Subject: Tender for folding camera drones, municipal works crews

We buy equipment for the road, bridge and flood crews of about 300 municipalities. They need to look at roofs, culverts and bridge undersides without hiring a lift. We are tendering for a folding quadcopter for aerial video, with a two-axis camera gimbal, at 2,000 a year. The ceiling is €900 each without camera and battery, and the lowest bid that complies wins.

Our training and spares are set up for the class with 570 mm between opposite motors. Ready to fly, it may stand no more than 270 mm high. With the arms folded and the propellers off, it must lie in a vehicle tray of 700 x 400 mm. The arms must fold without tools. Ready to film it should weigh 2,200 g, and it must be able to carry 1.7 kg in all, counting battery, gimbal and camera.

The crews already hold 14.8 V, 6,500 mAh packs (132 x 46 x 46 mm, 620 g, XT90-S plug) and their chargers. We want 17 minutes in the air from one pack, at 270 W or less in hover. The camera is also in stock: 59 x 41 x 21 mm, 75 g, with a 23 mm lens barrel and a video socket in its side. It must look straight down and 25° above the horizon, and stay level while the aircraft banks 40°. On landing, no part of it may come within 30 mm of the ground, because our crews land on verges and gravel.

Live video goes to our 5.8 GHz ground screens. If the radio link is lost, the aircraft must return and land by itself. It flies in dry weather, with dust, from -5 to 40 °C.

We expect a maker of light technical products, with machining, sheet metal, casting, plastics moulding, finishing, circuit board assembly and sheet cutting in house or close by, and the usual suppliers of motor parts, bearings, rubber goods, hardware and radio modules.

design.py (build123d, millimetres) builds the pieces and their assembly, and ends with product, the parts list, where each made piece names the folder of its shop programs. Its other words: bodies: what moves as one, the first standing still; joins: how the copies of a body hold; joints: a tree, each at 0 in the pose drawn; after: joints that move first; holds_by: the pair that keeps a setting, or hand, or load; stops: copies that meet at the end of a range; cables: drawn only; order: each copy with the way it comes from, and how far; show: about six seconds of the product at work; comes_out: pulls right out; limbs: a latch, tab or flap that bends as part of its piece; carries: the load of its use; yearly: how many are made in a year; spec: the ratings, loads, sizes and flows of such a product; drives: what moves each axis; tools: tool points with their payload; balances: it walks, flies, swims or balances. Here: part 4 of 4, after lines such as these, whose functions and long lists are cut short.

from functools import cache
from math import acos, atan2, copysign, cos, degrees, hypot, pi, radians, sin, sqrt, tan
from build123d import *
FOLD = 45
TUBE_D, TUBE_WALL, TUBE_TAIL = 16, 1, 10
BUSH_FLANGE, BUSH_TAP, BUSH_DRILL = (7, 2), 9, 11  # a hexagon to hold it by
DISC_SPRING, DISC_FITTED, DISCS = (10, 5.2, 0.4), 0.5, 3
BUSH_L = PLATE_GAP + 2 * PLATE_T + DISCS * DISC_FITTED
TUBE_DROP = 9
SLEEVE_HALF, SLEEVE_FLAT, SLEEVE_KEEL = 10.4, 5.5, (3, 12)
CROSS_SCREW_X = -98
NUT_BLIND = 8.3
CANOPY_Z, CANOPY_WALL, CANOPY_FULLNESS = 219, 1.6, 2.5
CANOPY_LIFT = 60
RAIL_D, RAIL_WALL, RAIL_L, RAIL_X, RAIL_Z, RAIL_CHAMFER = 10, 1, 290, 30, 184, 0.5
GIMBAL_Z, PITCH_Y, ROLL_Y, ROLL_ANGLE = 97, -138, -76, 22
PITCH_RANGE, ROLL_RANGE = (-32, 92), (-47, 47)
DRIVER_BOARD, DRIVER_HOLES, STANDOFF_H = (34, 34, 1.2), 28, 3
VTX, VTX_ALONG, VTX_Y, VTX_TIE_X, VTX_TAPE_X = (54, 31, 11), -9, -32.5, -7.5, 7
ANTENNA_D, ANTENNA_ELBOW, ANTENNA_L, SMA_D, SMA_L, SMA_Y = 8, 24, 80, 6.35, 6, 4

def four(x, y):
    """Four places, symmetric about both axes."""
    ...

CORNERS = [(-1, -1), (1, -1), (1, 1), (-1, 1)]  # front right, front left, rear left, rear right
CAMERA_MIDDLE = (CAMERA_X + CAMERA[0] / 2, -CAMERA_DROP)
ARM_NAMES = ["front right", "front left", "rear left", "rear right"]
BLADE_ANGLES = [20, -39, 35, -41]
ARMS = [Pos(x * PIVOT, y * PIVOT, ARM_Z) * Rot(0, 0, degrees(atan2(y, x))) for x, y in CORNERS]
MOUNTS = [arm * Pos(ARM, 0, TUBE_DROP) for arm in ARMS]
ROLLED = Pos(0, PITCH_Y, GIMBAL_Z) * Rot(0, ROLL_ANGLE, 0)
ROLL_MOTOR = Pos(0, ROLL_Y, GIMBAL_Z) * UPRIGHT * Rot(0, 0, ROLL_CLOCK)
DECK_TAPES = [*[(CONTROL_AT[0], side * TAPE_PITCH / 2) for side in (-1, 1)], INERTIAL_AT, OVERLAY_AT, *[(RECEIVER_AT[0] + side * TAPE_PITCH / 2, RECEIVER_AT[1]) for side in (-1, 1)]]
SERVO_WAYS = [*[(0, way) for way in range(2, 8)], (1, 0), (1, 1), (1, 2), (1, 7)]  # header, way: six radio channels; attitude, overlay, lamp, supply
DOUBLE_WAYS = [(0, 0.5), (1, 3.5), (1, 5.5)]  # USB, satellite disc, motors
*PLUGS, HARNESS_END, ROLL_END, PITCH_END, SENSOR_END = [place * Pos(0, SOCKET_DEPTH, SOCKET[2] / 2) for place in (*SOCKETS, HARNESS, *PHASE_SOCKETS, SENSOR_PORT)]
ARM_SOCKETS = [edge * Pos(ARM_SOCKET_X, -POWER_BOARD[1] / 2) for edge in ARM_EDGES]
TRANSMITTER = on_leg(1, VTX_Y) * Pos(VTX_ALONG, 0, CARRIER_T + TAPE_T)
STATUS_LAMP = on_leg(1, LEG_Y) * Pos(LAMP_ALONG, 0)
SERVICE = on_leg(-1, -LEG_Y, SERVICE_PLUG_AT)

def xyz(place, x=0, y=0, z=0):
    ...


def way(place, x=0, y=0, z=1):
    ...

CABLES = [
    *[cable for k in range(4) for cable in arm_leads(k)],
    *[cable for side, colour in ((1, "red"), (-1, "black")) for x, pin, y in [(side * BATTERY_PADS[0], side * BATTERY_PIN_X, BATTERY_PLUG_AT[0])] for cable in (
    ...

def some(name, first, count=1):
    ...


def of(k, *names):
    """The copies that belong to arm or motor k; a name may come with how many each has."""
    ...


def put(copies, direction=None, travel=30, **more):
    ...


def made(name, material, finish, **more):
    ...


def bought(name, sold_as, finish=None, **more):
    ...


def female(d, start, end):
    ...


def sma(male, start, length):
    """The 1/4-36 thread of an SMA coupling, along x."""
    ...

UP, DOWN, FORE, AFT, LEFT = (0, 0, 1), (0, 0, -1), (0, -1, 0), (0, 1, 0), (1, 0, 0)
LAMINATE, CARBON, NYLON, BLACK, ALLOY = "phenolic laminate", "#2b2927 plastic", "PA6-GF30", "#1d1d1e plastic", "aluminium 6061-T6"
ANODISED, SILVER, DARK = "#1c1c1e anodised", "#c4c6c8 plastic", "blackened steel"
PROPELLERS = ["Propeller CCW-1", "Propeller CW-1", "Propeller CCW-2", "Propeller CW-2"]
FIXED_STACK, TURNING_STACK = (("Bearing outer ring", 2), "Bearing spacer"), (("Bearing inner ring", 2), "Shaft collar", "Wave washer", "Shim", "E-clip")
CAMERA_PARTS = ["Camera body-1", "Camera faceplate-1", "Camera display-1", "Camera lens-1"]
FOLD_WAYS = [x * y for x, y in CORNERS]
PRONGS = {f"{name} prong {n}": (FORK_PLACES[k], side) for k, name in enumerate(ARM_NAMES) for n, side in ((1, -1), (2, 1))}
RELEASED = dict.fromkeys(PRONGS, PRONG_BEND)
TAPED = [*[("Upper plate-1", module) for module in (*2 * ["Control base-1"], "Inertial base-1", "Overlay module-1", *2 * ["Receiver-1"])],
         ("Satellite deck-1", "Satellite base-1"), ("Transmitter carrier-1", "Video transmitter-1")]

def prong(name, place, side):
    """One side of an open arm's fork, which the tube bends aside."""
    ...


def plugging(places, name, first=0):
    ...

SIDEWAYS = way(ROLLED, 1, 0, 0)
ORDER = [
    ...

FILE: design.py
    *plugging(ARM_SOCKETS, "Arm plug"), put(some("Thrust washer", 4, 4), UP), put("Upper plate-1", UP), put(some("Spacer screw", 0, 8), UP, 40), put(some("Spacer nut", 0, 4), DOWN),
    *[put(some("Disc spring", 4 * k, 4), UP) for k in range(DISCS)], put(some("Pivot washer", 0, 4), UP), put(some("Pivot screw", 0, 4), UP),
    put(some("Leg arch", 0, 2), DOWN, 60), put("@battery tray", DOWN, 60), put(some("Rail", 0, 2), AFT, 300), put(some("Skid", 0, 2), DOWN),
    put("@gimbal", FORE, 80), put("@satellite bracket", AFT, 60), put(some("Rail plug", 0, 2), AFT), put(some("Rail plug", 2, 2), FORE),
    put(some("Module tape", 0, len(DECK_TAPES)), UP), put("@control module", UP), put("@inertial module", UP), put("@overlay", UP), put("Receiver-1", UP),
    put("Transmitter carrier-1", way(TRANSMITTER)), put(["Upper carrier tie-1", "Lower carrier tie-1", "Lead tie-1", *some("Strut tie", 0, 2)], in_place="tied"),
    put("Module tape-8", way(TRANSMITTER)), put("Video transmitter-1", way(TRANSMITTER)), put("Transmitter tie-1", in_place="tied"),
    put("Antenna-1", way(TRANSMITTER, 1, 0, 0), 10), put("Status lamp-1", way(STATUS_LAMP)), put("Service plug-1", way(SERVICE)),
    put("Battery-1", DOWN, 60), put("Battery strap-1", in_place="tied"), put("Balance plug-1", LEFT, 40), put(["Battery socket-1", "Battery plug-1"], DOWN, 60),
    put("@camera", FORE), put("Retainer-1", FORE), put(some("Clamp screw", 0, 2), AFT, 22), put("Video plug-1", SIDEWAYS, 10),
    put(PROPELLERS, UP), put(some("Propeller washer", 0, 4), UP), put(some("Propeller nut", 0, 4), UP), put("Canopy-1", UP, CANOPY_LIFT),
]

spin = lambda turns: {f"{name} rotor": 360 * turns * sense for name, sense in zip(ARM_NAMES, (1, -1, 1, -1))}
parked = {f"{name} rotor": angle + (degrees(atan2(y, x)) - blade + 90) % 180 - 90 for (name, angle), (x, y), blade in zip(zip(ARM_NAMES, spin(12).values()), CORNERS, BLADE_ANGLES)}

product = {
    "name": "Folding quadcopter camera drone, 570 mm, with two-axis gimbal",
    "yearly": 2000,
    "pieces": {
        **made("Lower plate", LAMINATE, CARBON), **made("Upper plate", LAMINATE, CARBON), **made("End spacer", NYLON, BLACK), **made("Side spacer", NYLON, BLACK),
        **made("Pivot bush", "aluminium 7075-T6", "aluminium", threads=[female(3, (0, 0, BUSH_L), (0, 0, BUSH_L - BUSH_TAP))]), **made("Canopy", "ABS", "#29292a plastic"),
        # The heat pad is a filled, heat-conducting silicone with adhesive on both faces
        **made("Arm tube", "aluminium 7075-T6", "#3a3531 anodised"), **made("Arm root", NYLON, BLACK), **made("Controller cover", NYLON, BLACK), **made("Heat pad", "silicone", "#303236 rubber"),
        **made("Motor mount", "aluminium A380", "#2c2c2e paint", threads=[female(2.5, (CROSS_SCREW_X, 0, -TUBE_DROP - TUBE_D / 2), (CROSS_SCREW_X, 0, -TUBE_DROP - SLEEVE_KEEL[1]))]),
        **made("Motor controller board", "FR4", "black plastic"), **made("Motor base", ALLOY, "aluminium"), **made("Motor bell", ALLOY, "aluminium"),
        **made("Flux ring", "mild steel S235", "#17171a paint"), **made("Motor shaft", "stainless steel 420", "stainless steel"), **made("Bearing spacer", ALLOY, "aluminium"),
        **made("Propeller adapter", ALLOY, "aluminium"), **made("Propeller washer", ALLOY, "aluminium"),
        **made("Propeller CCW", NYLON, "#a3a39d plastic"), **made("Propeller CW", NYLON, "#a3a39d plastic"),
        **made("Rail ring", NYLON, BLACK), **made("Rail", LAMINATE, CARBON), **made("Rail plug", "TPE", "#1d1d1e rubber"), **made("Leg arch", NYLON, "#262627 plastic"), **made("Skid", "aluminium 7075-T6", "#3a3835 anodised"),
        **made("Hanger", NYLON, BLACK), **made("Battery tray", LAMINATE, CARBON), **made("Battery pad", "foam", "black foam"),
        **made("Lower damper plate", LAMINATE, CARBON), **made("Upper damper plate", LAMINATE, CARBON), **made("Gimbal post", ALLOY, ANODISED),
        **made("Gimbal base", ALLOY, ANODISED), **made("Gimbal shell", ALLOY, ANODISED), **made("Gimbal rotor", ALLOY, ANODISED), **made("Gimbal shaft", "stainless steel 303", "stainless steel"),
        **made("Roll arm", "aluminium 5052-H32", ANODISED), **made("Cradle", "aluminium 5052-H32", ANODISED), **made("Retainer", NYLON, BLACK),
        **made("Sensor tape", "foam", "grey foam"), **made("Sensor board", "FR4", "green plastic"), **made("Sensor cover", "ABS", BLACK),
        **made("Power board", "FR4", "black plastic"), **made("Gimbal driver board", "FR4", "black plastic"), **made("Module tape", "foam", "grey foam"),
        **made("Control base", "ABS", SILVER), **made("Control board", "FR4", "green plastic"), **made("Control lid", "ABS", SILVER),
        **made("Inertial base", "ABS", SILVER), **made("Inertial board", "FR4", "green plastic"), **made("Inertial lid", "ABS", SILVER),
        **made("Sensor weight", "brass C260", "brass"), **made("Sensor cushion", "foam", "black foam"),
        **made("Satellite deck", LAMINATE, CARBON), **made("Satellite base", "ASA", "#ecece6 plastic"), **made("Satellite dome", "ASA", "#ecece6 plastic"), **made("Transmitter carrier", LAMINATE, "#77797a plastic"),

        # Screws in tapped metal, and the plain board nuts, are set with medium threadlocker; the other nuts have nylon inserts
        **bought("Spacer screw", "ISO7380 M2.5x30", DARK), **bought("Spacer nut", "ISO10511 M2.5"), **bought("Pivot washer", "ISO7089 M3"), **bought("Pivot screw", "ISO7380 M3x8", DARK),
        **bought("Thrust washer", "large nylon washer M5, DIN 9021, 15 x 5.3 x 1", "black plastic", material="PA6"),
        **bought("Disc spring", "disc spring DIN 2093 B 10, 10 x 5.2 x 0.4, free height 0.7", DARK, material="spring steel"), **bought("Stop pin", "ISO2338 2x6"),
        **bought("Cross screw", "ISO4762 M2.5x22", DARK), **bought("Cover screw", "ISO4762 M2.5x6", DARK), **bought("Motor screw", "ISO7380 M3x6", DARK), **bought("Adapter screw", "ISO4762 M2.5x8", DARK),
        **bought("Propeller nut", "self-locking cap nut with nylon insert, DIN 986 M5", "#4a4a4c paint", material="steel", threads=[female(5, (0, 0, 0), (0, 0, NUT_BLIND))]),
        **bought("Ring screw", "ISO7380 M2.5x8", DARK), **bought("Hanger screw", "ISO7380 M2.5x8", DARK), **bought("Post screw", "ISO7380 M2.5x6", DARK),
        **bought("Drum screw", "ISO7045 M2x6", DARK), **bought("Rotor screw", "ISO10642 M2x6", DARK), **bought("Clamp screw", "ISO7045 M2x22", DARK), **bought("Sensor screw", "ISO7045 M1.6x4", DARK),
        **bought("Board screw", "ISO7045 M2x8"), **bought("Board nut", "ISO4032 M2"), **bought("Board spacer", "hexagon spacer M2 x 3, tapped through", "black plastic", material="PA6", threads=[female(2, (0, 0, 0), (0, 0, STANDOFF_H))]),
        **bought("Bearing outer ring", "BEARING 684"), **bought("Bearing inner ring", "BEARING 684"), **bought("E-clip", "DIN6799 3.2"),
        **bought("Shim", "shim ring 4 x 5.5 x 0.3", "brass", material="brass"), **bought("Shaft collar", "spacer ring 4 x 5.5 x 1.5", "brass", material="brass"),
        **bought("Wave washer", "wave spring washer 4.1 x 7, free height 1", "steel", material="spring steel"),
        # Stators come wound and magnets as sets; each lamination stack, winding and set is drawn as one solid
        **bought("Motor stator", "wound brushless motor stator 2812, 12 slots, 620 rpm/V, 16.8 V 320 W", "#3d6b45 paint", material="steel", grams=22),
        **bought("Motor winding", "wound brushless motor stator 2812, 12 slots, 620 rpm/V, 16.8 V 320 W", "copper", material="copper", grams=17),
        **bought("Motor magnets", "rotor magnet set, 14 poles, NdFeB N45SH", "nickel", material="steel", grams=14),
        **bought("Gimbal stator", "wound gimbal motor stator 2408, 12 slots, 14.8 V 5 W", "#3d6b45 paint", material="steel", grams=10),
        **bought("Gimbal winding", "wound gimbal motor stator 2408, 12 slots, 14.8 V 5 W", "copper", material="copper", grams=6),
        **bought("Gimbal magnets", "rotor magnet ring with steel yoke, 14 poles, NdFeB", "nickel", material="steel", grams=12),
        **bought("Lead bush", "silicone grommet sleeve 3.25 x 1.8 x 6.5", "black rubber", material="silicone"),
        **bought("Grommet", "rubber grommet 9.5 x 15 x 6", "black rubber", material="rubber"), **bought("Damper ball", "gimbal damper ball 12 mm", "#2e2c2a rubber", material="silicone"),
        **bought("Battery", "lithium polymer battery 4S 14.8 V 6500 mAh 30C", "#d3202f plastic", grams=620),
        **bought("Battery strap", "hook-and-loop strap 25 mm", "#333a55 fabric", material="fabric", flexible=True),
        **bought("Camera body", "action camera 59 x 41 x 21 with its own cell", "#202021 plastic", grams=58), **bought("Camera faceplate", "action camera 59 x 41 x 21 with its own cell", "#d5d6d8 paint", grams=6),
        **bought("Camera display", "action camera 59 x 41 x 21 with its own cell", "#8d9a8e plastic", grams=1), **bought("Camera lens", "action camera 59 x 41 x 21 with its own cell", "#131316 plastic", grams=9),
        **bought("Video plug", "mini-USB video plug, angled", BLACK, grams=2),
        **bought("Signal socket", "JST SH socket, 6 ways", "#e8e2d0 plastic", grams=0.2), **bought("Signal plug", "JST SH plug, 6 ways", "white plastic", grams=0.1),
        **bought("Servo header", "servo header socket 8 x 3, 2.54 mm", BLACK, grams=2.5), **bought("Servo plug", "servo plug, 3 ways, 2.54 mm", BLACK, grams=0.4),
        **bought("Double plug", "crimp housing, 2 x 3 ways, 2.54 mm", BLACK, grams=0.8),
        **bought("Canopy switch", "momentary push switch 8 x 8, 2.5 mm travel", BLACK, grams=1),
        **bought("Harness socket", "JST SH socket, 10 ways", "#e8e2d0 plastic", grams=0.3), **bought("Harness plug", "JST SH plug, 10 ways", "white plastic", grams=0.2),
        **bought("Phase socket", "JST SH socket, 3 ways", "#e8e2d0 plastic", grams=0.1), **bought("Phase plug", "JST SH plug, 3 ways", "white plastic", grams=0.05),
        **bought("Sensor socket", "JST SH socket, 4 ways", "#e8e2d0 plastic", grams=0.15), **bought("Sensor plug", "JST SH plug, 4 ways", "white plastic", grams=0.07),
        **bought("Arm socket", "MR30PW board connector, 3 poles, 30 A peak", "#e0b020 plastic", grams=1.5), **bought("Arm plug", "MR30 plug, 3 poles, 30 A peak", "#e0b020 plastic", grams=1.5),
        **bought("Jack plug", "3.5 mm jack plug, 4 poles", "nickel", grams=3), **bought("Data plug", "data plug, 4 ways", "white plastic", grams=1),
        **bought("Overlay module", "on-screen display module 5 V 0.5 W", SILVER, grams=14), **bought("Receiver", "radio receiver 2.4 GHz, 8 channels, 5 V 0.3 W", "#2a2a2d plastic", grams=13),
        **bought("Satellite receiver", "satellite receiver and compass module with patch antenna, 5 V 0.3 W", "#b9a58a plastic", grams=16),
        **bought("Video transmitter", "video transmitter 5.8 GHz, 14.8 V 3 W", "#c9cbcc paint", grams=28, threads=[sma(True, (VTX[0] / 2 + 1, SMA_Y, VTX[2] / 2), SMA_L - 1)]),
        **bought("Antenna", "hinged rod antenna 5.8 GHz, SMA", BLACK, grams=9, threads=[sma(False, (0, 0, 0), SMA_L - 2)]),
        **bought("Status lamp", "LED status lamp module 5 V 0.5 W", BLACK, grams=5), **bought("Service plug", "USB socket on a lead", "#e9e9e9 plastic", grams=3),
        **bought("Battery socket", "XT90-S anti-spark plug pair 90 A", "#e0b020 plastic", grams=7), **bought("Battery plug", "XT90-S anti-spark plug pair 90 A", "#e0b020 plastic", grams=7),
        **bought("Link plug", "JST RCY plug pair 3 A", "#c8202a plastic", grams=1), **bought("Balance plug", "JST XH plug, 5 ways", "white plastic", grams=0.5),
        **bought("Upper carrier tie", "cable tie 2.5 mm", BLACK, material="PA6", flexible=True), **bought("Lower carrier tie", "cable tie 2.5 mm, short", BLACK, material="PA6", flexible=True),
        **bought("Lead tie", "cable tie 2.5 mm, small", BLACK, material="PA6", flexible=True), **bought("Strut tie", "cable tie 2.5 mm, 60 long", BLACK, material="PA6", flexible=True),
        **bought("Post tie", "cable tie 2.5 mm, 80 long", BLACK, material="PA6", flexible=True), **bought("Transmitter tie", "cable tie 2.5 mm, 120 long", BLACK, material="PA6", flexible=True),
    },
    "bodies": {
        "frame": ["Lower plate-1"],
        "canopy": ["Canopy-1"],
        **{f"{name} arm": of(k, "Arm tube", "Arm root", "Motor mount", "Cross screw", "Heat pad", "Motor controller board", "Controller cover", ("Cover screw", 3), "Motor base", ("Motor screw", 4),
                             "Motor stator", "Motor winding", *FIXED_STACK) for k, name in enumerate(ARM_NAMES)},
        **{f"{name} rotor": [PROPELLERS[k], *of(k, "Motor shaft", "Motor bell", "Flux ring", "Motor magnets", "Propeller adapter", ("Adapter screw", 3), "Propeller washer", "Propeller nut", *TURNING_STACK)]
           for k, name in enumerate(ARM_NAMES)},
        "roll link": ["Roll arm-1", *of(0, "Gimbal rotor", "Gimbal shaft", "Gimbal magnets", ("Rotor screw", 2)), *of(4, *TURNING_STACK),
                      *of(1, "Gimbal base", "Gimbal shell", "Lead bush", "Gimbal stator", "Gimbal winding"), *of(5, *FIXED_STACK), *some("Drum screw", 2, 4), "Stop pin-3"],
        "camera link": ["Cradle-1", *of(1, "Gimbal rotor", "Gimbal shaft", "Gimbal magnets", ("Rotor screw", 2)), *of(5, *TURNING_STACK), *CAMERA_PARTS, "Video plug-1",
                        *of(0, "Retainer", ("Clamp screw", 2), "Sensor tape", "Sensor board", "Sensor cover", ("Sensor screw", 2))],
    },
    "joins": [
        *[[*of(k, a, b), how] for k in range(4) for a, b, how in (
            ("Arm tube", "Arm root", "glue"), ("Heat pad", "Motor mount", "glue"), ("Motor controller board", "Heat pad", "glue"), ("Motor stator", "Motor base", "glue"),
            ("Motor shaft", "Motor bell", "press"), ("Flux ring", "Motor bell", "glue"), ("Motor magnets", "Flux ring", "glue"))],
        *[[*of(k, a, b), how] for k in range(2) for a, b, how in (
            ("Gimbal stator", "Gimbal base", "glue"), ("Gimbal shell", "Gimbal base", "glue"), ("Lead bush", "Gimbal base", "press"), ("Gimbal shaft", "Gimbal rotor", "press"), ("Gimbal magnets", "Gimbal rotor", "glue"))],
        *[[bush, "Lower plate-1", "press"] for bush in some("Pivot bush", 0, 4)], *[[pin, f"Gimbal base-{n}", "press"] for pin, n in zip(some("Stop pin", 0, 3), (1, 1, 2))],
        # Bearings are a light press in the base, drawn at their nominal size
        # Their inner rings are a sliding fit on the oiled shaft, so that the wave washer can preload them; the rotor comes out once its clip is off
        *[[ring, base, "press"] for k, base in enumerate(some("Motor base", 0, 4) + some("Gimbal base", 0, 2)) for ring in of(k, FIXED_STACK[0])],
        *[[f"Grommet-{k + 1}", f"Rail-{1 + (x > 0)}", "press"] for k, (x, y) in enumerate(four(1, 1))], *[[f"Rail plug-{k + 1}", f"Rail-{1 + (x > 0)}", "press"] for k, (x, y) in enumerate(four(1, 1))],
        # These are open, sprung jaws that slide along the rails under a firm push
        *[[clip, rail, "press"] for clip in some("Leg arch", 0, 2) + some("Hanger", 0, 6) for rail in some("Rail", 0, 2)],
        *[[skid, leg, "snap"] for skid in some("Skid", 0, 2) for leg in some("Leg arch", 0, 2)],
        *[[ball, plate, "snap"] for ball in some("Damper ball", 0, 4) for plate in ("Lower damper plate-1", "Upper damper plate-1")],
        # The strap closes by hook and loop, and is opened to change the battery
        ["Battery pad-1", "Battery tray-1", "glue"], ["Battery strap-1", "Battery-1", "tie"], ["Battery strap-1", "Battery tray-1", "tie"],
        ["Sensor tape-1", "Cradle-1", "glue"], ["Sensor board-1", "Sensor tape-1", "glue"], ["Video plug-1", "Camera body-1", "press"],
        # The camera is bought whole, and its maker's own screws and clips hold these together
        ["Camera faceplate-1", "Camera body-1", "glue"], ["Camera display-1", "Camera body-1", "glue"], ["Camera lens-1", "Camera faceplate-1", "glue"],
        *[[f"Module tape-{k + 1}", copy, "glue"] for k, pair in enumerate(TAPED) for copy in pair],
        *[[copy, "Power board-1", "solder"] for copy in ("Harness socket-1", *some("Arm socket", 0, 4))],
        *[[f"Signal socket-{k + 1}", copy, "solder"] for k, copy in enumerate(2 * ["Power board-1"] + ["Gimbal driver board-1", "Inertial board-1"])],
        *[[copy, "Gimbal driver board-1", "solder"] for copy in (*some("Phase socket", 0, 2), "Sensor socket-1")],
        # Plugs, the camera's too, are held by their contacts' springs and pull out by hand
        *[[*of(k, "Signal plug", "Signal socket"), "press"] for k in range(len(PLUGS))], *[[*of(k, "Arm plug", "Arm socket"), "press"] for k in range(4)],
        *[[*of(k, "Phase plug", "Phase socket"), "press"] for k in range(2)], ["Sensor plug-1", "Sensor socket-1", "press"],
        ["Harness plug-1", "Harness socket-1", "press"], ["Jack plug-1", "Overlay module-1", "press"], ["Data plug-1", "Overlay module-1", "press"],
        *[[copy, "Control board-1", "solder"] for copy in (*some("Servo header", 0, 2), "Canopy switch-1")],
        *[[f"{name}-{k + 1}", f"Servo header-{header + 1}", "press"] for name, ways in (("Servo plug", SERVO_WAYS), ("Double plug", DOUBLE_WAYS)) for k, (header, _) in enumerate(ways)],
        ["Control lid-1", "Control base-1", "glue"], ["Inertial lid-1", "Inertial base-1", "glue"], ["Satellite dome-1", "Satellite base-1", "glue"], ["Satellite receiver-1", "Satellite base-1", "glue"],
        ["Sensor weight-1", "Sensor board-2", "glue"], *[[cushion, "Sensor weight-1", "glue"] for cushion in some("Sensor cushion", 0, 8)],
        *[[cushion, "Inertial base-1", "glue"] for cushion in some("Sensor cushion", 0, 4)],
        *[[tie, copy, "tie"] for tie in ("Upper carrier tie-1", "Lower carrier tie-1") for copy in ("Leg arch-1", "Transmitter carrier-1")], ["Lead tie-1", "Leg arch-1", "tie"],
        *[[tie, "Leg arch-1", "tie"] for tie in some("Strut tie", 0, 2)], ["Post tie-1", "Gimbal post-1", "tie"], *[["Transmitter tie-1", copy, "tie"] for copy in ("Video transmitter-1", "Transmitter carrier-1")],
        ["Status lamp-1", "Leg arch-2", "glue"], ["Link plug-1", "Lower plate-1", "glue"],
    ],
    "limbs": [prong(name, *where) for name, where in PRONGS.items()],

    "joints": [
        # No hand works the prongs: they hold the canopy down until a firm pull cams them off the tubes, and then it comes right off
        {"name": "canopy lift", "type": "slide", "on": "frame", "moves": "canopy", "at": [0, 0, CANOPY_Z], "axis": UP, "range": [0, CANOPY_LIFT], "comes_out": True, "after": RELEASED, "holds_by": "hand"},
        # The sprung washers hold the arms while the canopy is off; in flight its forks lock them
        *[{"name": f"{name} fold", "type": "hinge", "on": "frame", "moves": f"{name} arm", "at": xyz(ARMS[k]), "axis": [0, 0, FOLD_WAYS[k]], "range": [0, FOLD],
           "after": {**RELEASED, "canopy lift": CANOPY_LIFT}, "holds_by": of(k, "Thrust washer", "Arm root")} for k, name in enumerate(ARM_NAMES)],
        *[{"name": f"{name} rotor", "type": "hinge", "on": f"{name} arm", "moves": f"{name} rotor", "at": list(MOUNTS[k].position), "axis": UP} for k, name in enumerate(ARM_NAMES)],
        {"name": "gimbal roll", "type": "hinge", "on": "frame", "moves": "roll link", "at": xyz(ROLL_MOTOR), "axis": AFT, "range": [end - ROLL_ANGLE for end in ROLL_RANGE]},
        {"name": "gimbal pitch", "type": "hinge", "on": "roll link", "moves": "camera link", "at": xyz(ROLLED), "axis": SIDEWAYS, "range": PITCH_RANGE},
    ],
    "stops": [
        {"joint": "canopy lift", "at": 0, "between": ["Canopy-1", "Arm tube-1"]},
        *[stop for k, ((x, y), name) in enumerate(zip(CORNERS, ARM_NAMES)) for stop in (
            {"joint": f"{name} fold", "at": 0, "between": [f"Arm tube-{k + 1}", f"Side spacer-{1 + (x > 0)}"]}, {"joint": f"{name} fold", "at": FOLD, "between": [f"Arm tube-{k + 1}", f"End spacer-{1 + (y > 0)}"]})],
        *[{"joint": "gimbal roll", "at": end - ROLL_ANGLE, "between": ["Gimbal rotor-1", pin]} for end, pin in zip(ROLL_RANGE, some("Stop pin", 0, 2))],
        *[{"joint": "gimbal pitch", "at": end, "between": ["Gimbal rotor-2", "Stop pin-3"]} for end in PITCH_RANGE]],
    "drives": [
        *[{"joint": f"{name} rotor", "by": of(k, "Motor stator", "Motor magnets"), "rated": 0.15, "peak": 0.25, "speed": 48000} for k, name in enumerate(ARM_NAMES)],
        *[{"joint": joint, "by": of(k, "Gimbal stator", "Gimbal magnets"), "rated": 0.04, "peak": 0.06, "speed": 200} for k, joint in enumerate(("gimbal roll", "gimbal pitch"))]],
    "tools": [{"on": "Rail-1", "at": [0, 0, RAIL_Z], "payload_kg": 1.7}, {"on": "Cradle-1", "at": xyz(ROLLED, CAMERA_MIDDLE[0], 0, CAMERA_MIDDLE[1]), "payload_kg": 0.075}],
    "carries": [{"on": some("Rail", 0, 2), "newtons": 17}],
    "balances": True,
    "cables": CABLES,
    "order": ORDER,
    "show": [
        {"move": {**spin(3), "gimbal roll": -60}, "seconds": 1.2, "steady": True},
        {"move": {**spin(6), "gimbal roll": -ROLL_ANGLE, "gimbal pitch": 85}, "seconds": 1.2, "steady": True},
        {"move": {**spin(9), "gimbal roll": 15, "gimbal pitch": -20}, "seconds": 1.2, "steady": True},
        {"move": {**parked, "gimbal roll": -ROLL_ANGLE, "gimbal pitch": 0}, "seconds": 1.2},
        {"move": RELEASED, "seconds": 0.2},
        {"move": {"canopy lift": CANOPY_LIFT}, "seconds": 0.6},
        {"move": {f"{name} fold": FOLD for name in ARM_NAMES}, "seconds": 1.2},
    ],
    "spec": {"grams": 2200, "size": [None, None, 270], "volts": 14.8, "watts": 270, "run_hours": 0.28},
}
